**Six-axis industrial robot arm, 20 kg**

**Who needs it, and why**
- Machine shops that load lathes and presses or polish castings, and can't staff the late shift.
- One floor-mounted arm should serve a whole cell.

**Volume and cost**
- 400 a year.
- Works cost up to €9,000 without the control cabinet, and tooling up to €80,000.

**Performance**
- Payload 20 kg, with its centre of gravity up to 100 mm ahead of the tool face and 50 mm off its axis.
- Reach 1.7 m, from the first axis to the wrist centre.
- Top speeds from foot to tool: 140, 160, 170, 360, 300 and 450°/s.
- The first axis turns at least 300°. A cell builder can restrict it in steps of 20° or finer.
- Repeatability ±0.1 mm.

**Size and mass**
- Foot within 600 x 600 mm.
- Mass up to 300 kg.

**Duty and surroundings**
- Two shifts, 20,000 hours.
- Indoors, in coolant mist and grinding dust.
- Nothing on the arm may snag on fixtures.
- The arm holds its load when power fails.
- Axis positions survive power cuts and routine maintenance.

**Must fit**
- Tools to ISO 9409-1-80-6-M8.
- M16 floor anchors.
- Our cabinet: 400 V three-phase, 5 kW, one cable with a heavy-duty size 16 B connector.
- ISO 10218-1.

**The maker**
- A mid-size automation builder with machining, gear cutting, sheet metal, welding, painting and assembly. Its regional suppliers cover casting, forging, extrusion, plastics, rubber, heat treatment, grinding, electronics and standard drives.

# The design

### What a stretched arm asks of shoulder and elbow

The worst static case is the arm level and straight. The load then hangs 1,130 + 150 + 100 = 1,380 mm from J3.

- **J3:** 20 × 9.81 × 1.38 = 271 N m. The links beyond J3, estimated at 56 kg, add about 244, so J3 needs 515 N m.
- **J2:** 515 + 75.6 × 9.81 × 0.53 + 31 × 9.81 × 0.25 = 984 N m.
- **J5, and J4 with the wrist bent:** 20 × 9.81 × 0.255 + 5 for the wrist = 55 N m.
- **J6:** 20 × 9.81 × 0.05 = 10 N m.

J2 governs. With 5 kW for the whole arm, taking weight off J2 is better than fitting a larger motor.

### Where the weight and the leads go

| Choice | Taken | Alternative | Why it loses |
|---|---|---|---|
| Split of the reach | 530 upper arm, 1,130 forearm | Two equal links | The elbow and its drives, about 28 kg, move out 0.3 m and add 82 N m: 1,066 of J2's 1,170 |
| Balancing | None | Spring or gas balancer | J2 holds 984 N m without it; a balancer adds cost and wearing joints |
| Leads | Through hollow joints | Hose pack outside | It snags on fixtures |
| J1 to J3 gearing | Hollow cycloidal | Strain wave | A size 32 unit is rated 76 N m; J3 needs 515 |
| J6 drive | Motor in the tilt housing | Shaft and bevel gears from the forearm | The shaft would need the J4 and J5 bores, which hold the leads |
| Wrist and arm links | Aluminium | Iron | About 2.7 times as heavy, all of it carried by J2 |

The short upper arm has a price: fully folded, the wrist centre comes no nearer to J2 than 657 mm.

### Six drives round open centres

At J1 to J3 the motor stands beside the axis and drives through a spur pair, which leaves a 44 mm bore for the leads. J4 and J5 use HTD 5M belts, 9 mm wide, and hollow strain wave units. J6 is a gearhead.

| Axis | Needs, N m | Motor × ratio, N m | Reducer rated, N m | Drive rated / peak, N m | Motor at top speed, rpm |
|---|---|---|---|---|---|
| J1 | acceleration only | 9.55 × 124.1 = 1,185 | 1,568 | 950 / 2,400 | 2,895 of 3,000 |
| J2 | 984 | 9.55 × 153.7 = 1,468 | 1,176 | 1,170 / 2,450 | 4,098 of 5,000 |
| J3 | 515 | 6.37 × 147 = 936 | 980 | 745 / 1,500 | 4,165 of 5,000 |
| J4 | 55 | 1.27 × 75 = 95 | 76 | 65 / 190 | 4,500 of 6,000 |
| J5 | 55 | 1.27 × 96 = 122 | 63 | 63 / 137 | 4,800 of 6,000 |
| J6 | 10 | 0.64 × 50 = 32 | 25 | 22 / 65 | 3,750 of 6,000 |

The drive ratings allow for gear losses. Top speed is above each motor's rated speed, so it serves for part of a cycle only.

The reducers' own bearings carry the links. At J2 the forearm's plane lies 140 mm from the reducer seat, which tilts the bearings with 75.6 × 9.81 × 0.14 = 104 N m. The forearm tube is Ø112 outside and Ø98 inside. Even J3's full peak torque gives only 1,500,000 / 57,100 = 26 MPa there.

The foot spreads its eight anchors to 222 and 168 mm from the middle. J2's peak torque, with an estimated 1.8 kN of recoil at the height of its axis, tips the foot with 2,450 + 1,800 × 0.565 = 3,470 N m. With the arm in line with an anchor, that pulls 3,470 × 0.278 / 0.310 = 3.1 kN on it.

### Leads that twist instead of bending

The leads may twist 400° a metre. They are clamped untwisted with every axis in mid-range, which halves the twist.

- **J3:** 90° over a free run of 300 mm is 300° a metre.
- **J2:** 111° over about 288 mm is 385° a metre.
- **J4:** 210° over about 700 mm is 300° a metre.

Bent steel stays hold the far ends of the J2 and J3 runs. A rubber boot, inserts and lip seals keep grease and dirt apart.

### Stops that fail in the right order

J1's peak torque puts 2,400 / 0.184 = 13 kN on the stop pin. Its Ø23 section, 29 mm above the strike, sees 13,000 × 29 / 1,194 = 316 MPa, and S355 in a bar over 40 mm thick yields at 335. The pin is of S355 so that it bends before the turret's lug breaks, and it is then changed. The stop block fits any of 21 slots, 15° apart. At J2 and J3, cast fingers meet polyurethane rings 1° beyond the working range. Peak torque loads them with 2,450 / 0.146 = 16.8 kN at J2 and 1,500 / 0.145 = 10.3 kN at J3; whether fingers and screws stand that is still to be worked out.

### Making 400 a year without dies

The tooling budget rules out a die for each link. Sand castings need only patterns and core boxes, and milling gives the fits.

| Pieces | Material | Process, and what it asks |
|---|---|---|
| Base | Cast iron | Sand cast, milled; open below for its core |
| Turret | Ductile iron | Sand cast, milled; its stop lug must stand a blow |
| Five links, elbow lid | Aluminium A356 | Sand cast, milled; 1.2° draft, raised pads; links treated to T6 |
| Tool flange | 42CrMo4 | Turned, drilled |
| Pinions, gear wheels | 16MnCr5 | Hobbed, case-hardened, bores ground |
| Sleeves, drive shaft, shaft hub; stop block | C45 | Turned, splines cut; milled |
| Stop pin | S355 | Turned |
| Pulleys | 7075-T6 | Turned, grooved |
| Cover ring, hub covers, liner, guide holder | 6061-T6 | Turned |
| Motor bracket; flat covers | 6061-T6 | Milled; laser cut |
| Stays, motor plate; guard, panels | S235; DC01 | Laser cut; the stays bent |
| J2 motor cover | ABS V0 | Injection moulded; the only mould |
| Guide tube | Stainless 304 | Sawn from drawn tube |
| Ferrule; cell retainer | Acetal | Turned; laser cut |
| Gaskets | NBR, foam | Cut from sheet |
| Battery board | FR4 | Etched, soldered |

The J2 cover earns its mould because it is a deep, vented box with a sloping end. Motors, reducers, belts, bearings, seals, connectors and fasteners are bought. J4 and J5 each have a motor of the same type.

### Building it, and getting back in

1. Fit the J1 reducer to the turret, and bolt the base to it from below.
2. Add the J2 reducer, both turret motors and the upper arm.
3. Fit the J3 reducer to the elbow, and the elbow to the arm.
4. Build shaft and bearing into the forearm tube on the bench. Screw the tube to the elbow from inside, with a long bit.
5. Add the J4 unit, the J3 and J4 motors, fork, J5 reducer, tilt housing, J5 motor, J6 drive and tool flange.
6. Pull in the leads, clamp them in mid-range, pack J2's insert with putty, grease, close the covers, run sealant round the hub covers and set the zeros.

The J4 belt comes out with its motor and bracket, under the elbow lid. Pins or notches reset the zeros.

### Verdict against the brief

- **Payload:** met at the drives' rated torque; J5 is tightest, at 55 of 63 N m. The suppliers must still confirm the bearings' moment ratings.
- **Reach:** met, 40 + 530 + 1,130 = 1,700 mm. A forearm of 1,113 would stop 17 mm short. Those 17 mm lie in the forearm tube, where they cost J2 about 9 N m; in the upper arm they would cost 15.
- **Speeds:** met as top speeds, not as continuous ones.
- **First axis:** met for its travel, 340° against 300°. A second stop block, which is an extra, must stand at least two slots from the first, so it takes away 30° at once and then 15° a step. That first step is coarser than the 20° asked, and no block here halts the arm at full speed. I leave the finer steps to the controller's safety-rated limits, which the arm needs anyway: they must be settable 10° at a time, and aren't in yet.
- **Repeatability:** to be tested. Play in J1's spur pair alone is 0.16 / 78 / 35 × 1,850 = 0.11 mm at the flange. The reducers' lost motion comes on top, and has to be summed over all axes first.
- **Foot:** met, 504 x 525 mm with the connector, inside 600 x 600.
- **Mass:** met on estimate, at about 230 kg of the 300 allowed; a sum link by link gives 254. To be weighed.
- **Power failure:** met. J2's brake holds 16 × 153.7 = 2,459 N m against 984, and the other brakes also hold at least twice their load.
- **Positions:** kept through power cuts and cell changes, since either of two cells holds the count. Missed for belt changes: either belt takes its own axis's zero with it, and for J4's the wrist plug is pulled too, so J4 to J6 are all zeroed again. Will the buyer accept that after a belt change? Keeping the zeros would take encoders on the outputs of J4 and J5, a backup cell beyond the wrist plug, and more signal contacts than the base connector has: its 36 are all taken.
- **20,000 hours:** to be tested. J1's leads twist 375° a metre between clips, but only 180 mm of that run is straight. If the bends took no twist, it would be about 950. J6's leads cross J5 in a straight run of only about 60 mm, and rely on their slack loop to share its 125°. At 400° a metre J1 needs 425 mm of run that twists, and J5 313. Neither has that much straight, so a twist test must show that bends and loop take their share; if they don't, the runs must be lengthened before release. The reducers' life at the cell's mean torque and speed must be worked out with their suppliers.
- **Mist and dust:** to be tested. The wrist's covers, the elbow lid and the small elbow cap are gasketed. The upper arm's hub covers are closed, since holes in them would let the mist in and no motor in there needs their air. Elastic sealant fills the gaps round them, 1.5 mm at the rim and 2 to 4 mm at the arm's rib; whoever takes a cover off cuts it and lays it again. The arm's six tooling holes are blind threads, so they need no plugs. The J2 motor cover is vented, so J2's cable sleeve has a sealing insert, as J3's has. Its motor leads lie too close for a hole each: they share one opening, and putty fills the gaps between them.
- **Snagging:** met; the leads run inside the links and behind shroud and covers.
- **Tool face:** met for the screw holes, the Ø50 recess, the pin hole and the rim. The rim is turned to Ø100 h8, because some tools centre on it; on a flange of Ø95 they would have 5 mm of play.
- **Anchors, connector:** met; eight Ø18 holes take M16, and the socket is a size 16 B.
- **5 kW:** to be tested. The motors total 8 kW, so they can't all run at their rating together. The controller must cap their joint draw, and the cycle be worked out under that cap.
- **ISO 10218-1:** to be assessed with the cabinet. The standard asks mechanical stops to halt full speed with full load. These are meant only for a stalled drive or a slow overrun, so that is missed, and the controller must get safety-rated limits in their place, on all six axes.
- **Cost:** not costed. Sand casting, a single mould and standard drives serve it, but quotes for 400 a year must show the €9,000 and the €80,000 kept.

The model below has none of the parts that would keep the zeros through a belt change. I won't release it until the controller has its safety-rated limits, the buyer has answered on the zeros, and the lead runs and open sums above are settled.

design.py (build123d, millimetres) builds the pieces and their assembly, and ends with product, the parts list, where each made piece names the folder of its shop programs. Its other words: bodies: what moves as one, the first standing still; joins: how the copies of a body hold; joints: a tree, each at 0 in the pose drawn; couples: gears, screws, belts and cables; cables: drawn only; order: each copy with the way it comes from, and how far; show: about six seconds of the product at work; stands: false if it is held, hung or bolted down; mounted: what a wall, door or bench holds; yearly: how many are made in a year; spec: the ratings, loads, sizes and flows of such a product; drives: what moves each axis; tools: tool points with their payload; unit: two parts of one bought reducer or screw; tolerances: datums, sizes and fits that matter, by piece. Part 1 of 5:

FILE: design.py
"""Six-axis industrial robot arm, 20 kg, 1.7 m to the wrist centre."""

import math
from bisect import bisect
from collections import namedtuple
from functools import cache
from itertools import accumulate

from build123d import *


# ---------------------------------------------------------------- axes
J1_SEAT = 172  # underside of the turret
J2_X, J2_Z = 40, 565
J2_SEAT, J3_SEAT = -140, -90  # reducer seats, across the arm's plane
ARM_LENGTH = 530  # J2 to J3
TUBE_START, J4_SEAT, WRIST_X = 310, 792, 1130  # along the forearm, from J3
J5_SEAT, J6_SEAT, FLANGE_X = -62, 105, 150  # from the wrist centre
LEAN, RISE = 14, 1
J1_RANGE, J4_RANGE, J5_RANGE, J6_RANGE = 170, 210, 125, 360  # each way
J2_BACK, J2_FORWARD = 85, 137  # from upright
J3_FOLD, J3_OPEN = 70, 110  # from square to the upper arm; the controller couples J2 and J3 to keep the forearm off turret and base
J2_MIDDLE, J3_MIDDLE = (J2_FORWARD - J2_BACK) / 2, (J3_OPEN - J3_FOLD) / 2  # of these two ranges: forward, open
OVERRUN = 1  # from the end of a range to its buffer
PAYLOAD = 20  # kg

# ---------------------------------------------------------------- screws: cap screws are of class 12.9
PITCH = {3: 0.5, 4: 0.7, 5: 0.8, 6: 1, 8: 1.25, 10: 1.5, 12: 1.75, 16: 2}
TAP_DRILL = {3: 2.5, 4: 3.3, 5: 4.2, 6: 5, 8: 6.8, 10: 8.5, 12: 10.2, 16: 14}
CLEAR = {3: 3.4, 4: 4.5, 5: 5.5, 6: 6.6, 8: 9, 10: 11, 12: 13.5}
CAP_HEAD = {3: (5.5, 2.5), 4: (7, 3), 5: (8.5, 4), 6: (10, 5), 8: (13, 6), 10: (16, 8), 12: (18, 10), 16: (24, 14)}  # head, key
COUNTERBORE = {4: 8, 5: 10, 6: 11, 8: 14, 10: 17.5, 12: 26}
SUNK_HEAD = 2.24  # ISO 10642 head over thread
SMALL_KEY = {3: 2, 4: 2.5, 5: 2.5}  # countersunk and set screws
PLAY, WIDE_PLAY = 0.04, 0.1  # pilots; those of the main reducers
STOCK, PAD_RISE = 2.5, 2  # left on cast faces that are machined; machined pads above the cast skin
DRAFT, BLEND, EDGE = math.tan(math.radians(1.2)), 3, 4  # of castings
MAIN_DOWEL, WRIST_DOWEL, DOWEL_ROOM = (10, 20), (4, 10), 0.5  # ISO 8734, half in each reducer's output and half in its link
DOWEL_SLOT = 1  # its free end stands in a radial slot, so that the pilot alone centres: in the link at J1 to J3, in the unit's output at J4 to J6
WRIST_DOWEL_HOLE = (WRIST_DOWEL[0] - 0.02, WRIST_DOWEL[1])  # reamed under size, for a press fit in the link
EDGE_BREAK = 0.4  # of the cut edges that a hand meets
ZERO_PIN, ZERO_NOTCH = 6, (6, 4, 8)  # an axis is zeroed by a pin through two holes, or a gauge in two notches: wide, deep, long

# ---------------------------------------------------------------- J1 to J3: hollow cycloidal reducers behind a spur pair
Cycloid = namedtuple("Cycloid", "flange thick body circle count screw carrier out bolt_circle bolts ratio")
CYCLO_1 = Cycloid(286, 37, 236, 264, 16, 10, 200, 56, 166, range(15, 360, 30), 35)
CYCLO_2 = Cycloid(250, 18, 206, 232, 12, 8, 170, 34, 140, range(40, 360, 40), 36.75)
CYCLO_3 = CYCLO_2._replace(flange=244, body=200, circle=226)
# heights above a reducer's seat
CYCLO_DEPTH, CYCLO_BORE_DEPTH, INPUT_END, GEAR_WALL, MOTOR_FACE = 26, 27, 43, 62, 80
INPUT_D, INPUT_BORE, INPUT_FLANGE, INPUT_CIRCLE = 66, 54, 84, 70
WHEEL_Z, WHEEL_WIDTH, WHEEL_SINK = 40, 16, 5.5
PINION_Z, PINION_WIDTH, PINION_LENGTH, PINION_ROOM = 39, 18, 35, 4
CARRIER_BOLT, CARRIER_GRIP, HUB_WASHER = 12, 16, (13, 24, 2.5)  # ISO 7089, under the heads that bear on aluminium
SCREW_BOSS, CASE_BOSS = (16, 58.5), (12, 30)  # keep the holes of motor and reducer screws out of the grease: across, height of the end
SLEEVE_D, SLEEVE_BORE, SLEEVE_FLANGE, SLEEVE_CIRCLE, SLEEVE_LIP = 50, 44, 76, 64, 4  # cable sleeve
SLEEVE_Z, SLEEVE_LENGTH, SLEEVE_HOLE, LINK_HOLE = -34, 110, 56, 84
SLEEVE_SEAL, SEAL_SEAT = (50, 72, 8), 71  # DIN 3760
INSERT_THICK, INSERT_GRIP, INSERT_SINK = 6, (1.7, 1.3), 2  # sealing inserts round the harness, oversize in the J2 and J3 sleeves and the guide tube
BOOT = (66, 26, 14, 3.5)  # on the deck, round the harness: flange, neck, height, spigot
BASE_BUNDLE, TURRET_BUNDLE, WRIST_BUNDLE = 25, 22, 12  # bores of the cushioned clips, each under what its leads pack to
ARM_BUNDLE, WRAP_WALL, WRAP_END, WRAP_BENDS, WRAP_BEND_R = (27, 11), 1, 32, (330, 415), 18  # flat, in a woven wrap that ends this far from J2 and J3
TOOTH_WASHER, SPRING_WASHER, EARTH_LUG, EARTH_BOSS = (6.4, 11, 0.7), (6.1, 11.8, 1.6), 1, 16  # DIN 6798 under an earth lug and DIN 127 over it, on a faced boss that is masked from the paint
CORD, CORD_GROOVE = 2.5, (3.4, 1.9)  # O-rings
Spur = namedtuple("Spur", "module pinion wheel hub")
SPUR_MAIN, SPUR_SHOULDER, SPUR_ELBOW = Spur(2, 22, 78, 36), Spur(2, 22, 92, 36), Spur(1.5, 24, 96, 32)
BACKLASH, PINION_WASHER, PLUG_RING = 0.08, (9, 28, 3), (10.2, 13.5, 1.5)
# grease goes in beside the motor and leaves beyond the reducer: at J1 through the case, at J2 and J3 through carrier and hub
# it fills four fifths of each room, so that the spur pair above the J1 reducer runs in it and the rest takes up its expansion
CASE_OUTLET, HUB_OUTLET_ANGLE, OUTLET_D, OUTLET_CORD, PLUG_SPOT = (157.5, -15), 220, 6, 12, 15  # angle and height at J1
ECCENTRIC = (78, 2, 12)  # on the input shaft: across, from, to
RACE, ROLLER_RACE = (6, 10), (4, 9)  # rings of the reducers' main bearings: section, width

# ---------------------------------------------------------------- harness stays: each holds the far end of the straight run in which the leads twist with J2 or J3
SHOULDER_BUNDLE, ELBOW_BUNDLE, STAY_SCREW = 19, 18, 5  # bores of their clips; the clips' screw
J2_RUN_X, J2_RUN_Y, J2_RUN_DROP = 22, 137, 63  # the J2 run leans toward the motor, turns down through its clip here, and comes back this much lower
J3_RUN, J3_CREST = 300, 27  # from the sealing insert to the clip; from the clip to where the leads turn back
J3_BULGE = (2, 30)  # slack in that run: the leads spread to so many times their spacing, this far before the clip
STAY_SHEET, STAY_BEND, STAY_WIDTH, STAY_CORNER = 4, 4, 36, 10
STAY_FOOT, STAY_HOLES, STAY_ASIDE = 27, (8, 19), 52  # toe and screws, from the web's face; the foot's middle, from the run
STAY_RECESS, STAY_PLAY = 1.5, 0.4  # the foot lies in a milled recess
STAY_SWEEP, STAY_ROOT, STAY_NECK = 20, 30, 80  # radius of the web's curves; heights at which its outer and its inner edge lean over
ELBOW_STAY_ANGLE = 45  # round J3, from below toward the wrist

# ---------------------------------------------------------------- AC servo motors with brake and absolute encoder
Servo = namedtuple("Servo", "frame flange pilot spigot circle hole shaft shaft_length shoulder key rotor stator brake_d brake cap_d length plug_r plug_z plug_gap plug_angle")
SERVO_3000 = Servo(130, 12, 110, 5, 145, 9, 22, 40, 6, (6, 2.5), 72, 135, 110, 178, 64, 212, 45, 197, 8, 45)
SERVO_2000 = SERVO_3000._replace(stator=108, brake=146, length=177, plug_z=162)  # short enough to lift out from under the J2 motor
SERVO_ELBOW = Servo(100, 10, 80, 4, 115, 9, 19, 40, 6, (6, 2.5), 54, 131, 84, 169, 52, 199, 37, 185, 7, 45)
SERVO_400 = Servo(60, 7, 50, 3, 70, 5.5, 14, 30, 3, (5, 2), 32, 82, 54, 112, 44, 138, 30, 125, 5, 0)
SERVO_200 = Servo(60, 7, 50, 3, 70, 4.5, 14, 30, 3, (5, 2), 32, 48, 52, 70, 44, 96, 29, 77, 5, 0)
Drive = namedtuple("Drive", "reducer spur servo angle clock port")  # angle: from the joint to its motor
DRIVE_1 = Drive(CYCLO_1, SPUR_MAIN, SERVO_2000, 135, 315, (35, 55))
DRIVE_2 = Drive(CYCLO_2, SPUR_SHOULDER, SERVO_3000, 173, 0, (12, -66))
DRIVE_3 = Drive(CYCLO_3, SPUR_ELBOW, SERVO_ELBOW, 180, 0, (0, 62))

# ---------------------------------------------------------------- J4 to J6: strain wave units and belts
Wave = namedtuple("Wave", "flange thick body depth top circle screw output out bolt_circle bolt bolts thread shaft ratio hollow", defaults=[None])
Hollow = namedtuple("Hollow", "bore end d circle screw")  # the input shaft, which runs right through, and its tapped end
WAVE_4 = Wave(147, 11, 115, 32.5, 20, 132, 5, 97, 25, 72, 5, range(15, 360, 30), 7.5, 44, 50, Hollow(36, -39.5, 54, 45, 4))
WAVE_5 = Wave(115, 9, 90, 27.5, 16, 102, 4, 76, 21, 57, 4, range(15, 360, 30), 6, 35, 80, Hollow(29, -33.5, 42, 35.5, 3))
WAVE_6 = Wave(98, 8, 81, 28, 16, 90, 3, 62, 21, 47, 5, [46, 74, 166, 194, 286, 314], 9, 30, 50)
WAVE_SCREWS, INPUT_THREAD, INPUT_PROUD = 12, 4.5, 1
SHAFT_HUB_D, SHAFT_HUB_GRIP, SHAFT_HUB_PILOT = 62, 12, 4  # hub on the J4 input
SPLINE_MODULE, SPLINE_TEETH, SPLINE_WIDTH, SPLINE_FLOAT = 0.8, 44, 8, 2  # short and greased, it floats in the hub and passes torque only
SPLINE_LEAD, SHAFT_NECK = 1, (33, 22)  # lead-in; run-out for the hob: across, long
BELT_PITCH, BELT_WIDTH, BELT_BACK, BELT_LAND = 5, 9, 1.17, 0.57  # HTD 5M
BELT_TOOTH = [(-1.6, 0), (-1.3, 1), (-0.55, 1.9), (0.55, 1.9), (1.3, 1), (1.6, 0)]
PULLEY_TEETH, PULLEY_BORE, PULLEY_HUB, PULLEY_HUB_LENGTH, PULLEY_FACE = 36, 35, 50, 8, 11
GROOVE_R, GROOVE_DEPTH, TOOTH_TIP_R, TOOTH_TIP_AT = 1.6, 2.2, 0.48, 2.11  # HTD 5M groove; the tips' rounds lie this far to each side
DRIVEN_FACE, PULLEY_LIP = 13, 2  # the J4 pulley has no flanges; its lip stops on the end of the shaft
SET_SCREW_Z, SET_SCREW_ANGLES, FLAT_WIDTH = 15, (0, 90), 8  # from that end
PULLEY_SINK = (43, 6)  # for the screw heads in the J5 pulley
PULLEY_FLANGE, PULLEY_STANDOFF, MOTOR_HUB = 1.5, 7.5, 28  # on the motors
J4_TEETH, J4_BELT, J5_TEETH, J5_BELT = 24, 52, 30, 104  # motor pulley, belt
J4_MOTOR_X, J5_MOTOR_Y, PLATE = 190, -82, 4  # motor faces; J5 motor plate
SHAFT_D, SHAFT_BORE, SHAFT_FLAT = 38, 29, 1  # J4 drive shaft
BEARING, BEARING_FIT, CIRCLIP = (35, 62, 14), 0.015, (33, 1.5, 1.6)  # 6007, tight on the journal; DIN 471 groove, ring, groove width
BEARING_SLIDE, BEARING_SHOULDER, BORE_CIRCLIP = 0.02, 57, (65, 2, 2.15)  # its outer ring locates the shaft, between a shoulder and a DIN 472 ring
BALL_CIRCLE, BALL_D = (BEARING[0] + BEARING[1]) / 2, 8
GUIDE_D, GUIDE_WALL, GUIDE_START = 25, 1.5, 192  # J4 cable guide
FERRULE_D, FERRULE_BORE, FERRULE_BELL, FERRULE_FLANGE = 28, 19, 4, (33, 2.5)  # bell mouth on its rear end; the flange is shut in between bracket and pulley
FERRULE_NOSE, FERRULE_LENGTH, FERRULE_FIT, FERRULE_PLAY = 8, 18, 0.1, 0.3  # tight on the tube, it turns in the motor bracket
HOLDER_D, HOLDER_THICK, HOLDER_HUB, HOLDER_LENGTH = 60, 6, 32, 14  # carries the guide tube in the fork
LINER_BORE, LINER_LENGTH, LINER_SEAT, LINER_COLLAR = 20, 82, 7, 27  # J5 cable liner
GUARD_Y, GUARD_SHEET, GUARD_HOLE = -112, 1.5, 27  # keeps the J6 leads off the J5 belt and pulley
GUARD_CIRCLE, GUARD_ANGLES, GUARD_SPACER, GUARD_SPOT, GUARD_EAR, GUARD_TAIL = 99, (60, 120, 240, 300), (4.3, 8, 25), 8.5, 4.5, (-91, 0, 16)
TIE_X, TIE_SPAN, TIE_WINDOW, TIE_STRAP, TIE_HEAD = -97, 11.2, 4.4, (3.6, 1.2), (4.6, 6.2, 6.4)
SHAFT_RELIEF = (4, 2)  # round and beyond the end of a hollow input shaft
RING_D, RING_LENGTH, RING_BORE, RING_SINK = 164, 20, 116, 5.5  # J4 cover ring
BRACKET_WIDTH, BRACKET_THICK, BRACKET_SEAT, BRACKET_TOP = 98, 8, 30, (66, 35)  # plate of the J4 motor bracket: its seat and its narrower top, from the motor's axis
BRACKET_FOOT, BRACKET_CORNER, BRACKET_SLIDE = (18, 14, 48), 2, 3  # each of two feet; the motor slides along the line of centres to tension the belt
BRACKET_EYE, BRACKET_ROOT, BRACKET_SLIT = 20, 10.5, 16  # radii of the eye round the ferrule; the slit by which it lifts off the leads
BRACKET_SCREWS, BRACKET_WASHER, BRACKET_RIB, BRACKET_LEDGE = (12, 40), (6.4, 12, 1.6), 14, (8, 6)  # screws behind the motor's face; a ledge on each rib squares the plate
PLATE_D, PLATE_FRONT, PLATE_SCREWS, SLOT = 104, 36, (15, 41), 2  # J5 motor plate; travel in the slots

# ---------------------------------------------------------------- base
BASE_SIDE, BASE_CORNER = 504, 35
FOOT_TOP, PLATE_TOP, CORNER_TOP, FOOT_D = 8, 20, 30, 42
ANCHOR, ANCHOR_HOLE, ANCHOR_SPOT = (222, 168), 18, 32  # M16 anchors
LIFT_AT, LIFT_SPOT = 202, 32  # M12 for four eyebolts DIN 580: the robot is craned with its arm folded between the legs of the sling
DOWEL_AT, DOWEL_D = 182, 8
DRUM_R, DRUM_TOP, BASE_WALL = 228, 119, 11
PAD_R, PAD_TOP, PAD_STEP, PAD_ANGLE, PAD_HOLES = 180, 125, 15, 10, 212
NECK_R, NECK_TOP = 148, 133
RIB_ANGLE, RIB_WIDTH = 14.5, 12
RIB_OUTLINE = [(220, 18), (287, 18), (286, 33), (274, 84), (266, 94), (228, 113), (220, 113)]
WEB_WIDTH, WEB_BOTTOM = 10, 72  # webs under the drum
BOX_X, BOX_HALF, WINDOW_Z = -240, 120, (36, 104)
WINDOWS = [(-18, 108), (-108, -42)]  # connector, batteries
PANEL_SHEET, PANEL_Z, PANEL_RIM, PANEL_SCREW_Z = 3, (25, 119), 11.5, (32, 112)
PANEL_FOAM, PANEL_GAP = 3, 2  # gasket, free and squeezed
PANEL_SPACER = (4.3, 7, PANEL_GAP)  # in the gasket's holes: the screws clamp the panel on steel
SOCKET_SIZE, SOCKET_HOLES, SOCKET_CUT, SOCKET_DEPTH, SOCKET_FOOT = (113, 43, 28), (103, 32), (86, 35), 18, 5  # size 16 B
CELL_D, CELL_LENGTH, CELL_STEP, CELL_PAD = 14.5, 50, 16, (34, 40, 3, 2)  # pad: width, length, thick, squeezed
BOARD_SIZE, BOARD_HOLES, BOARD_THICK, STANDOFF, RETAINER, SPACER = (58, 60), (48, 50), 1.6, 18, 2, (3.2, 6, 5)
CLINCH, STANDOFF_D = (7.9, 5.4), 4.2  # M4 nut: body, shank; M3 standoff
CLIP_X, CLIP_Z, CLIP_WIDTH, CLIP_LEGS, EARTH_AT = -120, 82, 15, 2, (-165, 75)
STOP_BAR, STOP_NOSE, STOP_TOP, STOP_SINK, STOP_ROOT = (-223, -201, 46), (-172, 10), 170, 26, 10.5
STRIKE_Z, NOSE_TOP = 186, 198  # the nose rises above the bar, to meet the pin close under its socket
STOP_KEY, STOP_KEY_R = (22, 5), (160, 270)  # a slot between each two pads takes the stop block's tongue: wide, deep; from, to
J1_BUFFER = (20, 7, 7)  # across, high, stud

# ---------------------------------------------------------------- turret; outlines are chains of circles (x, z, radius), hollow where the radius is negative
FOOT_R, FOOT_RING_TOP, DECK_TOP = 148, 228, 250
FLUTE_D, FLUTE_R, FLUTE_Z, FLUTE_EDGE = 25, 149.5, 194, 2
SLAB_BACK, SLAB_WALL = -62, 10
SLAB = [(90, 190, 20), (410, 318, -300), (J2_X, J2_Z, 132), (-102, 607, 50), (-3, 333, 151)]
SLAB_CORNER = [(110, J2_SEAT, 315), (110, -99, FOOT_RING_TOP), (60, J2_SEAT, FOOT_RING_TOP)]
SLAB_ROOM_Z, SLAB_WINDOW = (246, 422), (-52, 390, 130, 56)
BUTTRESS, BUTTRESS_Y, BUTTRESS_IN = [(J2_X, J2_Z, 130), (10, 390, 100)], -24, 62
SHROUD = [(14, 128, 12), (14, -90, 12), (101, -90, 12), (74, 105, 35)]  # in plan
SHROUD_EDGE = [(SLAB_BACK, 675), (-43, 652), (-13, 600), (10, 548), (25, 497), (44, 452), (78, 402), (141, 338)]  # (y, z)
SHROUD_WALL, MOTOR_PAD_R = 9, 86
CREASE, CREASE_WIDTH, CREASE_DEPTH = [(15, 310), (95, 270), (142, 264)], 6, 3  # (y, z) round the shroud's corner
SIDE_HOLE, SIDE_HOLE_D, SIDE_BOSS = (5, 353), 68, 36
FOOT_HOLE_Z, FOOT_HOLE_ANGLE = (196, 216), -78.75  # two tapped holes between the flutes
CLAMP_THREAD_AT, EDGE_THREAD_AT = (21, 294), (28, -110)  # in the slab's face; in its front edge: below the ring, y
LUG = [(100, -24, 12), (200, -19, 12), (200, 14, 12), (100, 72, 12)]
LUG_TOP, LUG_GUSSET = 260, (160, 10)  # gusset: toe, rise
PIN_R, PIN_D, PIN_BOTTOM, PIN_COLLAR, PIN_TAPER = 184, 23, 152, (27, 10), 3
PIN_SHANK, PIN_HEAD, PIN_SPOT, PIN_GROOVE = 36, (40, 2), (42, 1), (34, 6)  # it drops in from above; the socket is stronger than the pin below it
TURRET_CLIP = (430, -35)  # height, face
J2_BUFFER_R = (146, 183)  # forward and backward stop
BUFFER_D, BUFFER_SCREW, BUFFER_GRIP, BUFFER_BOSS, BUFFER_SPOT = 38, 16, 0.4, (46, 44), (40, 2)  # a ring on a screw's head; boss and spot face: across, deep
BUFFER_WASHER, BUFFER_THREAD, POST_D = (17, 30, 3), 25, 30  # ISO 7089; a post in the core keeps the screw's hole out of the room behind
HOOD_SIDE, HOOD_LENGTH, HOOD_R, HOOD_EDGE, HOOD_WALL, HOOD_EARS = 146, 242, 14, 7, 3, (44, 80)  # J2 motor cover
HOOD_BAY, HOOD_BAY_RISE, HOOD_SLOPE = 55, 7, (70, 42)  # it reaches over the J2 leads: wider by, floor higher by; where its end slopes back, and the angle
HOOD_VENT, HOOD_VENTS = (100, 5), range(-48, 49, 16)  # in its far end
HOOD_SLOTS = [(90, -101, 38, 64), (90, 0, 58, 190), (180, 0, 110, 190)]  # for the leads, and for cooling air below and behind: side, place, width, height
HOOD_SLOT_DEPTH = 20
HOOD_PIPS, HOOD_PIP = [(64, -10), (64, 10)], (5, 4)
MOULD_DRAFT, SHUT_OFF, EAR = math.tan(math.radians(1)), math.tan(math.radians(3)), 4

# ---------------------------------------------------------------- upper arm: x runs from J2 to J3
HUB_R, RECESS_R, WAIST, ARM_WALL, ARM_PARTING = 110, 103, 80, 8, -170
HUB_GAP, HUB_FLOOR, COVER_SEAT = 20, 52, 73  # from the reducer seat: hub face, recess floor, cover seat
ARM_OUTSIDE = [(-120, -228), (0, -245), (100, -254), (230, -260), (350, -254), (440, -238), (540, -209), (650, -171)]
ARM_INSIDE = [(120, -160), (250, -164), (340, -158), (440, -140), (530, -116)]
BEVEL_X, BEVEL_Y, BEVEL_HALF, BEVEL_R, BEVEL_SLOPE, BEVEL_EDGE = 300, -260, 59, 800, 1.4, 2
KEEL = [(320, -165), (395, -132), (440, -128), (440, -165)]  # room for the harness
KEEL_HALF, WAY_HALF = 40, 28
WAY_J2 = [(90, -192), (116, -184), (140, -184), (140, -213), (90, -213)]
WAY_J3 = [(345, -168), (405, -141), (440, -141), (440, -163), (420, -166), (380, -190)]
HUB_RIB, HUB_RIB_ANGLE = (56, 6), 60
TOOLING, TOOLING_CIRCLE, TOOLING_ANGLES = (8, 16), 194, (80, 180, 280)  # blind threads by which the arm is held for machining: size, depth
COVER_D, COVER_THICK, COVER_RING, COVER_CUP = 203, 6, 164, 72
COVER_STEPS = (4.5, 2.5)  # thickness inside the ring and the cup
COVER_CIRCLE, COVER_ANGLES, COVER_BOSS = 176, (40, 120, 240, 320), 14
CLAMP_X, CLAMP_Y, CLAMP_SIZE, CLAMP_SCREWS, CAP_SHEET = (198, 343), -265, (52, 32), 24, 3
J2_LUG, J3_LUG, J3_LUG_ANGLE = (137, 23, 8, 25), (148, 30, 10, 15), 13  # reach, half root, half tip, thickness
FINGER_GAP, FINGER_TAPER = 3, 0.03  # the fingers that meet the buffers
J2_FINGER, J3_FINGER = (8.5, 14), (2, 20)  # half its angle, half its width
J3_BUFFER_R, J3_WEB = 145, 15  # half the web behind that finger
TAIL_FINGER, TAIL_ANGLES, TAIL_WEB, TAIL_CORNER = (131.5, 147), (-3, 16), (104, 22), 3  # behind the J2 lug, between the centres of its corners
TAIL_GUSSET = (118, 44)  # its web thickens toward the hub: radius, depth from the seat
TAIL_CRADLE, J2_CRADLE, J3_CRADLE = 22, 16, 15.5  # angles of the hollows in which the fingers take their buffers
J2_ZERO, J3_ZERO = (136, 7), (136, -20)  # radius, and angle: from the J2 lug; up from the forearm
SADDLE_R, SADDLE, SADDLE_SCREWS, ARM_EARTH_X = 69, (29, 12.5, 10), 46, -68  # a harness clamp in each hub; earth screw in the J2 hub

# ---------------------------------------------------------------- elbow housing: rows are x, y from, y to, z from, z to, fullness
ELBOW = [(-116, -77, 77, -116, 116, 3.5), (20, -77, 77, -115, 115, 3.5), (80, -77, 77, -106, 106, 3.4), (160, -77, 77, -91, 91, 3),
         (240, -76, 76, -80, 80, 2.4), (298, -75, 75, -76, 76, 2)]
ELBOW_END, ELBOW_WALL = (116, "y"), 7
ELBOW_RING = [(0, 0), (123, 0), (123, 25), (117, 27), (116, 35, 6), (92, 44), (0, 44)]  # (r, height above the J3 seat)
MOUTH_R, MOUTH_X, MOUTH_D, MOUTH_CIRCLE, MOUTH_SCREWS = 78, 290, 70, 84, 12
PLINTH = [(185, 0, 74), (0, 0, 98), (-118, 34, 42), (-100, 0, 63), (-118, -34, 42), (0, 0, 98)]
PLINTH_Y, PLINTH_RIM = (-32, 82), 13  # its floor closes the holes of the J3 motor's rear screws
PLINTH_SCREWS = [(0, 0), (0, 80), (0, -80), (1, 78), (1, -78), (2, 115), (4, -115)]  # circle, angle
LID_BOSS = (12, 18)  # under the front one, it keeps the hole out of the motors' room: across, depth from the lid's seat
GEAR_CASE_R, GEAR_ROOM_R = 112, 99
SIDE_LUG_X, SIDE_LUG_Z = (110, 156), (22, 56)  # lugs beside the front buffer
CAP_X, CAP_Y, CAP_SIZE, CAP_SCREWS, CAP_HOLE = 247, -82, (64, 51), 48, 32
FACET, FACET_Y, FACET_FLANK = [(274, 22, 4), (130, 52, 4), (130, -52, 4), (274, -22, 4)], (-79, -50), 28  # the flat round the cap
ELBOW_PADS = [(-4, -62, 125, 22, 30), (206, 0, 92, 20, 20), (112, 0, -107, 34, 24)]  # x, y, top, length, width
ELBOW_MOTOR_PAD, ELBOW_CLIP_X = (102, 102, 12), 98
PLUG_RUN, PLUG_JOINT, PLUG_CLIPS, PLUG_RUN_END = (76, 45), 43, (57, 88), 121  # the wrist's plug lies aslant on the deck: where it leaves the J4 axis, angle; places along it
PLUG_D, PLUG_NUT, PLUG_GLAND, PLUG_SPIGOT, PLUG_LENGTH = 25, (27, 12), (17, 5), (20, 8), 33  # M23, each half
LID_FLANGE, LID_WALL, LID_DOME, LID_HOOD, LID_HOLE, LID_HOOD_PLAN = 6, 4, 15, 156, 5, [(-90, 0, 62), (-4, -38, 30), (26, 44, 30)]  # the hood covers the J3 motor and the J3 leads' run

# ---------------------------------------------------------------- forearm tube: (r, x) from its rear face
TUBE_LENGTH, TUBE_SPIGOT, TUBE_WEB = J4_SEAT - TUBE_START, 8, 17
TUBE_OUTSIDE = [(76, 0), (76, 16, 4), (56, 22, 16), (56, 363, 40), (66, 386, 10), (70, 424, 8), (84, 431, 5), (84, TUBE_LENGTH)]
TUBE_INSIDE = [(26, TUBE_WEB), (49, TUBE_WEB, 6), (49, 363, 40), (59, 389, 20), (63, 427, 10), (74, 437, 4), (74, 451, 4), (55, 457)]
TUBE_PADS, TUBE_PAD, TUBE_PAD_TOP = (109, 263), (40, 30), 69
TUBE_GRIP, TUBE_SEAT_D = 15, 96  # under the heads of its screws
TUBE_DOWEL, TUBE_DOWEL_R, TUBE_DOWEL_ANGLE = (6, 14), 62, 22.5
MARK, MARK_X = (14, 14, 86), 437  # marks at J4, on the shoulder of the flare

# ---------------------------------------------------------------- wrist fork and tilt housing, about the wrist centre
FORK_X = J4_SEAT + RING_LENGTH + 2 - WRIST_X  # rear face
FORK_FLANGE = [(0, 0), (88, 0), (88, 16, 4), (66, 21, 8), (66, 135), (0, 135)]
FORK_FLOOR, FORK_HOLE, FORK_SEAT_D, FORK_NECK_BORE = 17, 54, 84, 118
CHEEK_LENGTH, CHEEK_R, CHEEK_Y, CHEEK_EDGE, CHEEK_CREASE = 178, 71, (-124, -52), 4.5, -88
CHEEK_BOSS = (67, -47)  # round the J5 unit
CHEEK_MOUTH, CHEEK_ROOM, CHEEK_RIM = 55, 62, 11
BARREL_R, BARREL_END, FORK_WALL = 69, 68, 7
SHELF, SHELF_HOLE, SHELF_SEAT = 10, (-35, 62, 32), 108
PORT_D, PORT_BOSS, PORT_X, PORT_GRIP = 82, 92, -106, 0.8  # driver's way to the J4 screws
FORK_PAD, FORK_MARK = (-165, 0, -77, 34, 22), (FORK_X + 7, 0, 91, 10, 10)
SIDE_COVER_R, SIDE_SCREW_R, GASKET, SQUEEZED = 64.5, 59.5, 1, 0.85
END_COVER_D, END_CIRCLE, END_MOUTH = 112, 100, 88
TILT_R, TILT_Y, TILT_FLOOR, TILT_SINK = 61, (-45, 53), -32, -35.5
NOSE = [(5, -42, 49, -58, 58, 3), (50, -43, 49, -55, 55, 2.6), (72, -45, 49, -52, 52, 2.2), (88, -49, 49, -49, 49, 2)]
NOSE_R, NOSE_RING, NOSE_ROOM = 50.5, 86, 42
NOSE_HOLES = (55, 54.5), (70, -45)  # tapped: x and z on top, x and y on the side
FLANGE_D, FLANGE_SKIRT, FLANGE_SINK = 100, (83, 14, 17.5), 15
TOOL_CIRCLE, TOOL_PILOT, TOOL_PIN, TOOL_CENTRE = 80, (50, 6), (8, 10), (6, 12)  # ISO 9409-1-80-6-M8


# ================================================================ tools of the drawing
UP = (Align.CENTER, Align.CENTER, Align.MIN)
Threads = namedtuple("Threads", "face points size depth through pitch", defaults=[False, None])  # face: z points out of the metal


def frame(origin, z, x):
    return Plane(origin, x_dir=x, z_dir=z).location


def polar(r, angle, centre=(0, 0)):
    return centre[0] + r * math.cos(math.radians(angle)), centre[1] + r * math.sin(math.radians(angle))


def circle_of(diameter, angles, centre=(0, 0)):
    return [polar(diameter / 2, a, centre) for a in angles]


def evenly(count, start=0):
    return [start + k * 360 / count for k in range(count)]


def corners(a, b, centre=(0, 0)):
    return [(centre[0] + i * a, centre[1] + j * b) for i, j in ((1, 1), (-1, 1), (-1, -1), (1, -1))]


def rounded_box(width, height, r, centre=(0, 0)):
    return [(x, y, r) for x, y in corners(width / 2 - r, height / 2 - r, centre)]


def obround(length, width, centre=(0, 0)):
    return [(centre[0] + way * (length - width) / 2, centre[1], width / 2) for way in (1, -1)]


def slot(at, length, width, angle=0):
    return [(*polar(way * length / 2, angle, at), width / 2) for way in (1, -1)]


def chain(circles, grow=0):
    """Arcs (start, middle, end, centre, radius) of the outline that runs anticlockwise round the circles and is tangent to each."""
    ways = []
    for (x, y, r), (u, v, s) in zip(circles, circles[1:] + circles[:1]):
        ways.append(math.degrees(math.atan2(v - y, u - x) - math.acos(max(-1, min(1, (r - s) / math.hypot(u - x, v - y))))))
    arcs = []
    for (x, y, r), a, b in zip(circles, ways[-1:] + ways, ways):
        sweep_angle = (b - a) % 360 - 360 * (r < 0)
        arcs.append((*(polar(r + grow, a + f * sweep_angle, (x, y)) for f in (0, 0.5, 1)), (x, y), r + grow))
    return arcs


def outline(circles, grow=0):
    with BuildSketch() as sketch:
        if len(circles) == 1:
            with Locations(circles[0][:2]):
                Circle(circles[0][2] + grow)
        else:
            arcs = chain(circles, grow)
            with BuildLine():
                for (start, middle, end, *_), following in zip(arcs, arcs[1:] + arcs[:1]):
                    ThreePointArc(start, middle, end)
                    if math.dist(end, following[0]) > 1e-3:
                        Line(end, following[0])
            make_face()
    return sketch.sketch


def level(z):
    return Plane.XY.offset(z)


def across(y):
    """The x-z plane at y."""
    return Plane.XZ.offset(-y)


def prism(circles, plane, *steps):
    """A solid through the outline at each (place, growth); a bare number is a place without growth."""
    steps = [s if isinstance(s, tuple) else (s, 0) for s in steps]
    with BuildPart() as part:
        sections = [plane(at) * outline(circles, grow) for at, grow in steps]
        if len(steps) == 2 and steps[0][1] == steps[1][1]:
            way = plane(steps[1][0]).origin - plane(steps[0][0]).origin
            extrude(sections[0], amount=way.length, dir=way.normalized())
        else:
            loft(sections, ruled=True)
    return part.part


def plate(points, plane, start, end):
    """A polygon, extruded from one offset of the plane to another."""
    with BuildPart() as part:
        with BuildSketch(plane.offset(start)):
            Polygon(*points, align=None)
        extrude(amount=end - start, dir=plane.z_dir)
    return part.part


def turned(profile):
    """A solid of revolution about z from (r, z) points; a third number rounds that corner."""
    with BuildPart() as part:
        with BuildSketch(Plane.XZ) as sketch:
            Polygon(*(point[:2] for point in profile), align=None)
            for r, z, radius in (point for point in profile if len(point) == 3):
                fillet(sketch.vertices().sort_by_distance((r, z, 0))[0], radius)
        revolve(axis=Axis.Z)
    return part.part


def rod(d, z0, z1, mode=Mode.ADD):
    with Locations((0, 0, min(z0, z1))):
        Cylinder(d / 2, abs(z1 - z0), align=UP, mode=mode)


def bore(d, z0, z1):
    rod(d, z0, z1, Mode.SUBTRACT)


def block(xs, ys, zs, mode=Mode.ADD):
    with Locations(tuple(sum(pair) / 2 for pair in (xs, ys, zs))):
        Box(*(abs(b - a) for a, b in (xs, ys, zs)), mode=mode)


def holes(points, d, z0, z1):
    with Locations(*points):
        bore(d, z0, z1)


def drill_depth(threads):
    return threads.depth + (1 if threads.through else 3 * PITCH[threads.size])


def tap(threads):
    """Tapped holes, plain at the major diameter, with the tap drill's run-out under blind ones."""
    r, core, deep = threads.size / 2, TAP_DRILL[threads.size] / 2, drill_depth(threads)
    run_out = [(r, -deep), (0, -deep)] if threads.through else [(r, -threads.depth), (core, -threads.depth), (core, -deep), (0, -deep - 0.6 * core)]
    hole = turned([(0, 0.5), (r, 0.5), *run_out])
    with Locations(*seats(threads)):
        add(hole, mode=Mode.SUBTRACT)


def seats(threads, grip=0):
    """Where the screws' heads bear, over a grip."""
    return [threads.face * Pos(x, y, grip) for x, y in threads.points]


def dowel_hole(face, dowel):
    with Locations(face):
        bore(dowel[0], -dowel[1] / 2 - DOWEL_ROOM, 0)


def dowel_slot(face, dowel):
    with Locations(face):
        add(prism(slot((0, 0), DOWEL_SLOT, dowel[0]), level, -dowel[1] / 2 - DOWEL_ROOM, 0), mode=Mode.SUBTRACT)


def zero_notch(rim):
    """A notch in the rim of a face; x points outward, and z out of the face."""
    wide, deep, long = ZERO_NOTCH
    with Locations(rim):
        add(prism([(wide, 0, wide / 2), (wide / 2 - deep, 0, wide / 2)], level, -long, 1), mode=Mode.SUBTRACT)


def countersink(points, size, top):
    head, r = SUNK_HEAD * size / 2, CLEAR[size] / 2
    hole = turned([(0, top + 1), (head, top + 1), (head, top), (r, top - head + r), (r, top - 20), (0, top - 20)])
    with Locations(*points):
        add(hole, mode=Mode.SUBTRACT)


def section(x, y0, y1, z0, z1, n, slope):
    """The outline across x: n is 2 for an ellipse and 6 for nearly square; both halves lean in from z = 0 by the draft."""
    y, half, edges = (y0 + y1) / 2, (y1 - y0) / 2, []
    for high in (z1, z0):
        lean = min(slope * abs(high), 0.6 * half)
        turns = [k * math.pi / 400 for k in range(401)]
        rise = [abs(math.sin(t)) ** (2 / n) if 0 < k < 400 else 0 for k, t in enumerate(turns)]
        fine = [Vector(x, y + (half - lean * r) * math.copysign(abs(math.cos(t)) ** (2 / n), math.cos(t)), high * r) for t, r in zip(turns, rise)]
        run = [0, *accumulate((b - a).length for a, b in zip(fine, fine[1:]))]
        spots = [(bisect(run, s := run[-1] * k / 12) - 1, s) for k in range(1, 12)]
        points = [fine[0], *(fine[i] + (fine[i + 1] - fine[i]) * ((s - run[i]) / (run[i + 1] - run[i])) for i, s in spots), fine[-1]]
        ways = [Vector(0, -lean, way * high).normalized() * (run[-1] / 12) for way in (1, -1)]
        edges.append(Edge.make_spline(points, ways, parameters=list(range(13)), scale=False))
    return Wire(edges)


def even(rows, count=20):
    """Rows at even steps, on curves that pass through the given ones and never overshoot them."""
    steps = [math.hypot(b[0] - a[0], max(abs(v - u) for u, v in zip(a[1:5], b[1:5]))) for a, b in zip(rows, rows[1:])]
    rates = [[(v - u) / h for u, v in zip(a, b)] for a, b, h in zip(rows, rows[1:], steps)]
    slopes = [rates[0], *([2 * p * q / (p + q) if p * q > 0 else 0 for p, q in zip(a, b)] for a, b in zip(rates, rates[1:])), rates[-1]]
    out = []
    for i in range(count):
        s, k = i * sum(steps) / (count - 1), 0
        while k < len(steps) - 1 and s > steps[k]:
            s, k = s - steps[k], k + 1
        t, h = s / steps[k], steps[k]
        out.append([(1 + 2 * t) * (1 - t) ** 2 * a + t * (1 - t) ** 2 * h * p + t * t * (3 - 2 * t) * b + t * t * (t - 1) * h * q
                    for a, b, p, q in zip(rows[k], rows[k + 1], slopes[k], slopes[k + 1])])
    return out


def flowing(rows, wall=0, barrel=0):
    """A smooth solid along x through the rows, or the room inside its wall; barrel closes its start round the y axis."""
    rows = [(x + wall * (k == 0), y0 + wall, y1 - wall, z0 + wall, z1 - wall, n) for k, (x, y0, y1, z0, z1, n) in enumerate(rows)]
    if barrel:
        x, y0, y1, z0, z1, n = rows[0]
        rows[:1] = [(x + (barrel - wall) * (1 - math.sqrt(1 - f * f)), y0, y1, z0 * f, z1 * f, n) for f in (0.3, 0.4, 0.5, 0.6, 0.7, 0.8, 0.87, 0.93, 0.97, 0.99, 1)]
    return Solid.make_loft([section(*row, DRAFT * 1.5) for row in even(rows, 24 if barrel else 8)])


def pad(x, y, top, length, width, root):
    """A small drafted pad that stands from the height root to top."""
    return prism(rounded_box(length, width, 4, (x, y)), level, (root, abs(top - root) * 0.06), (top, 0))


def cup(plan, bottom, top, edge, wall=0, draft=MOULD_DRAFT):
    """A drafted body with a round top edge, or the room inside its wall."""
    with BuildPart() as body:
        add(prism(plan, level, (bottom, -wall), (top - wall, -wall - (top - wall - bottom) * draft)))
        fillet(body.faces().sort_by(Axis.Z)[-1].edges(), edge - wall)
    return body.part


def pitch_radius(teeth):
    return teeth * BELT_PITCH / (2 * math.pi)


def belt_centres(small, belt):
    """The distance between a motor pulley and a driven one under a belt of so many teeth."""
    r1, r2, c = pitch_radius(PULLEY_TEETH), pitch_radius(small), belt * BELT_PITCH / 3
    for _ in range(20):
        a = math.asin((r1 - r2) / c)
        c = (belt * BELT_PITCH - r1 * (math.pi + 2 * a) - r2 * (math.pi - 2 * a)) / (2 * math.cos(a))
    return c


def gear_centres(spur):
    return spur.module * (spur.pinion + spur.wheel) / 2


def motor_at(drive):
    return polar(gear_centres(drive.spur), drive.angle)


def pinion_room(drive):
    return drive.spur.module * (drive.spur.pinion + 2) + 2 * PINION_ROOM


# ================================================================ frames
X, Y, Z = Vector(1, 0, 0), Vector(0, 1, 0), Vector(0, 0, 1)
O = Vector(0, 0, 0)
FLIP = Rot(180, 0, 0)
ARM = Pos(J2_X, 0, J2_Z) * Rot(0, -90 - LEAN, 0)
FORE = Pos((ARM * Pos(ARM_LENGTH, 0, 0)).position) * Rot(0, -RISE, 0)
TUBE, WRIST = FORE * Pos(TUBE_START, 0, 0), FORE * Pos(WRIST_X, 0, 0)
ALONG = frame(O, X, Z)  # z runs along a link
SIDE = frame(O, Y, X)  # z runs across it
# reducer seats, in the coordinates of the casting that carries the reducer's case
SEAT_1, SEAT_2, SEAT_3 = Pos(0, 0, J1_SEAT), Pos(J2_X, J2_SEAT, J2_Z) * SIDE, Pos(0, J3_SEAT, 0) * SIDE
SEAT_4, SEAT_5, SEAT_6 = Pos(TUBE_LENGTH, 0, 0) * ALONG, Pos(0, J5_SEAT, 0) * SIDE, Pos(J6_SEAT, 0, 0) * ALONG
# the same seats as the upper arm sees them; x points along the arm, and the number is the side of the hub's rib
HUBS = [(frame((0, J2_SEAT, 0), Y, X), CYCLO_2, -1), (frame((ARM_LENGTH, J3_SEAT, 0), Y, -X), CYCLO_3, 1)]
J4_CENTRES, J5_CENTRES = belt_centres(J4_TEETH, J4_BELT), belt_centres(J5_TEETH, J5_BELT)
MOTOR_4 = frame((J4_MOTOR_X, J4_CENTRES, 0), -X, -Z)
MOTOR_5 = frame((-J5_CENTRES, J5_MOTOR_Y, 0), Y, -X)
MOTOR_6 = frame((J6_SEAT - WAVE_6.depth, 0, 0), -X, Y)  # its sockets face the end cover
BELT_MIDDLE = PULLEY_STANDOFF + PULLEY_HUB_LENGTH + PULLEY_FLANGE + PULLEY_FACE / 2  # from a motor's face
PULLEY_LENGTH, DRIVEN_LENGTH = PULLEY_HUB_LENGTH + PULLEY_FACE, PULLEY_HUB_LENGTH + DRIVEN_FACE
SHAFT_START = J4_MOTOR_X + BELT_MIDDLE - DRIVEN_FACE / 2 + PULLEY_LIP
REAR = frame((BOX_X, 0, 0), -X, -Y)  # the base's rear face
DECK_Y = J3_SEAT + MOTOR_FACE  # the elbow's inner deck
BEARING_X, GUIDE_LENGTH = TUBE_START - 1, J4_SEAT + WAVE_4.out + HOLDER_LENGTH - GUIDE_START
J5_PULLEY_Y = J5_MOTOR_Y - BELT_MIDDLE - PULLEY_FACE / 2
BRACKET_Y, BRACKET_SPREAD = J4_CENTRES - BRACKET_SEAT, (BRACKET_WIDTH - BRACKET_FOOT[0]) / 2  # its seat; its feet, from the motor's axis
# Buffers: (angle, radius), at J2 forward of upright and at J3 up from the forearm. Cradled by their fingers they hold the drives' peak torque.
# The controller's limits stop the arm at speed; after a crash into a buffer, ring and screw are changed, and finger and reducer are inspected.
# J4 to J6 have the controller's limits only.
J2_BUFFERS = [(J2_FORWARD + OVERRUN - 180 + TAIL_CRADLE, J2_BUFFER_R[0]), (-J2_BACK - OVERRUN - J2_CRADLE, J2_BUFFER_R[1])]
J3_BUFFERS = [(J3_FOLD - 90 + OVERRUN + J3_CRADLE, J3_BUFFER_R), (270 - J3_OPEN - OVERRUN - J3_CRADLE, J3_BUFFER_R)]
# zero notches of each axis: on the link that stands, and on the one that turns
J1_NOTCHES = [Rot(0, 0, DRIVE_1.angle) * frame((r, 0, z), Z * way, X) for r, z, way in ((NECK_R, NECK_TOP, 1), (FOOT_R, J1_SEAT, -1))]
J4_NOTCHES = [frame((TUBE_LENGTH, TUBE_OUTSIDE[-1][0], 0), X, Y), frame((FORK_X, FORK_FLANGE[1][0], 0), -X, Y)]
J5_NOTCHES = [frame((-CHEEK_BOSS[0], CHEEK_BOSS[1], 0), Y, -X), frame((-TILT_R, TILT_Y[0], 0), -Y, -X)]
J6_NOTCHES = [frame((J6_SEAT, NOSE_R, 0), X, Y), frame((0, -FLANGE_D / 2, FLANGE_X - J6_SEAT), Z, -Y)]


def motor_frame(seat, drive):
    return seat * Pos(*motor_at(drive), MOTOR_FACE) * Rot(0, 0, drive.clock)


def motor_holes(servo):
    return circle_of(servo.circle, evenly(4, 45))


def case_holes(unit):
    count = unit.count if isinstance(unit, Cycloid) else WAVE_SCREWS
    return circle_of(unit.circle, evenly(count, 180 / count))


def carrier_holes(unit):
    return circle_of(unit.bolt_circle, unit.bolts)


def output_face(unit):
    """Where a reducer's dowel stands on its output; z points into the link."""
    return Pos(unit.bolt_circle / 2, 0, -unit.out) * FLIP if isinstance(unit, Cycloid) else Pos(unit.bolt_circle / 2, 0, unit.out)


def hub_outlet(unit):
    return polar(unit.bolt_circle / 2, HUB_OUTLET_ANGLE)


def case_threads(seat, drive):
    return Threads(seat * FLIP, case_holes(drive.reducer), drive.reducer.screw, 2 * drive.reducer.screw + 2)


def motor_threads(seat, drive):
    return Threads(motor_frame(seat, drive), motor_holes(drive.servo), 8, 12)


def port_threads(seat, drive):
    return Threads(seat * Pos(0, 0, MOTOR_FACE), [drive.port], 10, MOTOR_FACE - GEAR_WALL, True, 1)


def outlet_threads(unit):
    x, y = hub_outlet(unit)
    return Threads(Pos(x, y, -unit.out - CARRIER_GRIP) * FLIP, [(0, 0)], 10, CARRIER_GRIP, True, 1)


def radial(d, inner, z, angle, size):
    return Threads(Rot(0, 0, angle) * frame((d / 2, 0, z), X, Z), [(0, 0)], size, (d - inner) / 2, True)


def moved(place, threads):
    return threads._replace(face=place * threads.face)


def clip_reach(d):
    return d / 2 + 3, d / 2 + 8  # bundle above the seat, screw beside it


def clip_thread(seat, d, depth, size=6, through=False):
    return Threads(seat, [(clip_reach(d)[1], 0)], size, depth, through)


def clip_boss(d, z0, z1, mode=Mode.ADD):
    block((-8, clip_reach(d)[1] + 9), (-9, 9), (z0, z1), mode)


# ================================================================ tapped holes of the castings
PAD_ANGLES = [a for a in evenly(360 // PAD_STEP, PAD_STEP / 2) if PAD_STEP < a < 360 - PAD_STEP]

SLOT_ANGLES = [a + PAD_STEP / 2 for a in PAD_ANGLES[:-1]]
ANCHORS = corners(*ANCHOR) + corners(*ANCHOR[::-1])
DOWELS = corners(DOWEL_AT, DOWEL_AT)
LIFT_THREADS = Threads(Pos(0, 0, CORNER_TOP - 1), corners(LIFT_AT, LIFT_AT), 12, CORNER_TOP - 1 - FOOT_TOP, True)
BASE_FLOOR = J1_SEAT - CYCLO_1.out - CARRIER_GRIP
PAD_THREADS = Threads(Pos(0, 0, PAD_TOP), circle_of(2 * PAD_HOLES, PAD_ANGLES), 8, 13)
STOP_THREADS = PAD_THREADS._replace(points=circle_of(2 * PAD_HOLES, (180 - PAD_STEP / 2, 180 + PAD_STEP / 2)))
PANEL_THREADS = [Threads(REAR, [(-y, z) for y in (a - 6, b + 6) for z in PANEL_SCREW_Z], 4, 9.5) for a, b in WINDOWS]
BASE_CLIP = frame((CLIP_X, 0, CLIP_Z), -Z, -Y)
BASE_CLIP_THREAD = clip_thread(BASE_CLIP, BASE_BUNDLE, 12)
EARTH_THREAD = Threads(frame((*EARTH_AT, BASE_FLOOR), -Z, -X), [(0, 0)], 6, 11)

TURRET_FACE = frame((0, J2_SEAT, 0), -Y, X)
HOOD = motor_frame(SEAT_2, DRIVE_2)
HOOD_THREADS = Threads(HOOD, corners(*HOOD_EARS), 4, 9)
J2_BUFFER_THREADS = Threads(TURRET_FACE * Pos(0, 0, -BUFFER_SPOT[1]), [polar(r, 90 - a, (J2_X, J2_Z)) for a, r in J2_BUFFERS], BUFFER_SCREW, BUFFER_THREAD)
CLAMP_THREAD = Threads(TURRET_FACE, [CLAMP_THREAD_AT], 10, SLAB_WALL, True)
RING_END = Vector(chain(SLAB)[2][0]) - Vector(J2_X, J2_Z)  # where the slab's front edge leaves the J2 ring
EDGE_THREAD = Threads(frame((J2_X + RING_END.X, EDGE_THREAD_AT[1], J2_Z + RING_END.Y), (RING_END.X, 0, RING_END.Y), -Y), [(0, EDGE_THREAD_AT[0])], 6, 11)
PIN_THREAD = radial(2 * (LUG[1][0] + LUG[1][2] - PIN_R), PIN_SHANK, (FOOT_RING_TOP + LUG_TOP) / 2, 0, 6)
FOOT_THREADS = Threads(Rot(0, 0, FOOT_HOLE_ANGLE) * frame((FOOT_R, 0, 0), X, Z), [(z, 0) for z in FOOT_HOLE_Z], 4, 4.5)
LUG_THREAD = moved(Pos(PIN_R, 0), PIN_THREAD)
TURRET_ZERO = TURRET_FACE * Pos(*polar(J2_ZERO[0], -90 - J2_ZERO[1], (J2_X, J2_Z)))  # with the upper arm upright
SLAB_CLIP = frame((J2_X, TURRET_CLIP[1], TURRET_CLIP[0]), Y, X)
SLAB_CLIP_THREAD = clip_thread(SLAB_CLIP, TURRET_BUNDLE, 12)

HUB_COVERS = [hub * Rot(0, 0, side * HUB_RIB_ANGLE) * Pos(0, 0, -COVER_SEAT) * FLIP for hub, _, side in HUBS]
HUB_COVER_THREADS = [Threads(face, circle_of(COVER_CIRCLE, COVER_ANGLES), 4, 9) for face in HUB_COVERS]
TOOLING_THREADS = [Threads(hub * Rot(0, 0, side * HUB_RIB_ANGLE) * Pos(0, 0, -HUB_GAP), circle_of(TOOLING_CIRCLE, TOOLING_ANGLES), *TOOLING) for hub, _, side in HUBS]
SADDLE_THREADS = [Threads(hub * frame((SADDLE_R, 0, -HUB_FLOOR), -Z, Y), [(way * SADDLE_SCREWS / 2, 0) for way in (1, -1)], 5, 10) for hub, *_ in HUBS]
ARM_EARTH_THREAD = Threads(frame((ARM_EARTH_X, J2_SEAT - HUB_FLOOR - PAD_RISE, 0), -Y, X), [(0, 0)], 6, 11)
OUTLET_THREADS = [moved(hub, outlet_threads(unit)) for hub, unit, _ in HUBS]
TAIL, J3_LUG_AT = HUBS[0][0] * Rot(0, 0, 180), HUBS[1][0] * Rot(0, 0, J3_LUG_ANGLE - 90)
ARM_ZEROS = [(TAIL * Pos(*polar(*J2_ZERO), -FINGER_GAP), TAIL_GUSSET[1] - FINGER_GAP), (J3_LUG_AT * Pos(J3_ZERO[0], 0, -HUB_GAP), J3_LUG[3])]  # face, depth
CLAMP_THREADS = [Threads(frame((x, CLAMP_Y, 0), -Y, Z), [(way * CLAMP_SCREWS / 2, 0) for way in (1, -1)], 3, 9) for x in CLAMP_X]

LID = Pos(0, PLINTH_Y[1], 0) * SIDE
LID_THREADS = Threads(LID, [polar(PLINTH[k][2] - PLINTH_RIM / 2, -a, (PLINTH[k][0], -PLINTH[k][1])) for k, a in PLINTH_SCREWS], 4, 11)
J3_BUFFER_THREADS = Threads(frame((0, J3_SEAT + BUFFER_SPOT[1], 0), -Y, X), [polar(r, a) for a, r in J3_BUFFERS], BUFFER_SCREW, BUFFER_THREAD)
ELBOW_ZERO = frame((0, J3_SEAT + 1, 0), -Y, X) * Pos(*polar(*J3_ZERO))
CAP_THREADS = Threads(frame((CAP_X, CAP_Y, 0), -Y, X), [(way * CAP_SCREWS / 2, 0) for way in (1, -1)], 3, 9)
BRACKET_THREADS = Threads(Pos(J4_MOTOR_X, BRACKET_Y, 0) * SIDE, [(-back, way * BRACKET_SPREAD) for way in (1, -1) for back in BRACKET_SCREWS], 6, 17)
CLIP_Y = DECK_Y + clip_reach(PLUG_D)[0]  # level of the wrist's leads and plug
ASLANT = frame((PLUG_RUN[0], CLIP_Y, 0), Y, Z) * Rot(0, 0, PLUG_RUN[1])  # y runs along the plug, toward the wrist
# one clip holds the socket, and one on each side of it grips the leads
ELBOW_CLIPS = [(d, clip_thread(place * Pos(0, 0, -clip_reach(d)[0]), d, 10)) for d, place in (
    (PLUG_D, ASLANT * Pos(0, -PLUG_CLIPS[0])), (WRIST_BUNDLE, ASLANT * Pos(0, -PLUG_CLIPS[1]) * Rot(0, 0, 180)), (WRIST_BUNDLE, frame((ELBOW_CLIP_X, CLIP_Y, 0), Y, Z)))]

# a stay stands on z = 0 with the face of its web on y = 0; x points toward the leads' run, and y along the foot
SHOULDER_STAY = frame((J2_RUN_X - clip_reach(SHOULDER_BUNDLE)[0], J2_SEAT + MOTOR_FACE - STAY_RECESS, J2_Z - STAY_ASIDE), Y, Z)
ELBOW_STAY = Rot(0, -ELBOW_STAY_ANGLE, 0) * frame((-clip_reach(ELBOW_BUNDLE)[0], DECK_Y - STAY_RECESS, -STAY_ASIDE), Y, Z)
STAY_THREADS = Threads(Location(), [(way * STAY_HOLES[0], STAY_HOLES[1]) for way in (1, -1)], 4, 9)
STAY_SEAT = rounded_box(STAY_WIDTH, STAY_FOOT + STAY_CORNER, STAY_CORNER, (0, (STAY_FOOT - STAY_CORNER) / 2))
J3_INSERT_Y = J3_SEAT + SLEEVE_Z + INSERT_SINK + INSERT_THICK  # its face toward the elbow
J3_CLIP_Y = J3_INSERT_Y + J3_RUN + CLIP_WIDTH / 2
SHOULDER_HEAD, ELBOW_HEAD = (STAY_ASIDE - J2_RUN_DROP / 2, J2_RUN_Y - SHOULDER_STAY.position.Y), (STAY_ASIDE, J3_CLIP_Y - ELBOW_STAY.position.Y)  # (x, z) of their clips
SHOULDER_CLIP_THREAD, ELBOW_CLIP_THREAD = (clip_thread(frame((x, 0, z), Y, screw), d, STAY_SHEET, STAY_SCREW, True)
                                           for (x, z), screw, d in ((SHOULDER_HEAD, -Z, SHOULDER_BUNDLE), (ELBOW_HEAD, -X, ELBOW_BUNDLE)))

TUBE_THREADS = Threads(Pos(TUBE_START, 0, 0) * ALONG, circle_of(MOUTH_CIRCLE, evenly(MOUTH_SCREWS)), 6, TUBE_START - MOUTH_X, True)
TUBE_DOWEL_AT = polar(TUBE_DOWEL_R, TUBE_DOWEL_ANGLE)
J4_THREADS = Threads(SEAT_4, case_holes(WAVE_4), WAVE_4.screw, 13)
TUBE_PAD_THREADS = Threads(Pos(0, 0, TUBE_PAD_TOP), [(x + way * TUBE_PAD[0] / 4, 0) for x in TUBE_PADS for way in (1, -1)], 6, 10)

FORK_REAR = Pos(FORK_X, 0, 0) * ALONG
CHEEK = [(0, 0, CHEEK_R), (-CHEEK_LENGTH, 0, CHEEK_R)]
SIDE_SCREWS = circle_of(2 * SIDE_SCREW_R, (-90, -30, 30, 90)) + circle_of(2 * SIDE_SCREW_R, (90, 150, 210, 270), (-CHEEK_LENGTH, 0)) + [
    (-CHEEK_LENGTH / 2, way * SIDE_SCREW_R) for way in (1, -1)]
SIDE_THREADS = Threads(frame((0, CHEEK_Y[0], 0), -Y, X), SIDE_SCREWS, 3, 7.5)
J5_THREADS = Threads(SEAT_5, case_holes(WAVE_5), WAVE_5.screw, 13)
SHELF_THREADS = Threads(frame((-J5_CENTRES, J5_MOTOR_Y, 0), -Y, X), corners(*PLATE_SCREWS), 5, SHELF, True)
GUARD_THREADS = Threads(frame((0, GUARD_Y + GUARD_SPACER[2], 0), -Y, X), circle_of(GUARD_CIRCLE, GUARD_ANGLES), 4, 10.5)
FORK_END_THREADS = Threads(Pos(-CHEEK_LENGTH, BARREL_END, 0) * SIDE, circle_of(END_CIRCLE, evenly(4, 45)), 3, 7.5)
TILT_END_THREADS = FORK_END_THREADS._replace(face=Pos(0, TILT_Y[1], 0) * SIDE)
TILT_THREADS = [Threads(face, [(0, 0)], 4, 5) for face in (Pos(NOSE_HOLES[0][0], 0, NOSE_HOLES[0][1]), frame((*NOSE_HOLES[1], 0), -Y, X))]
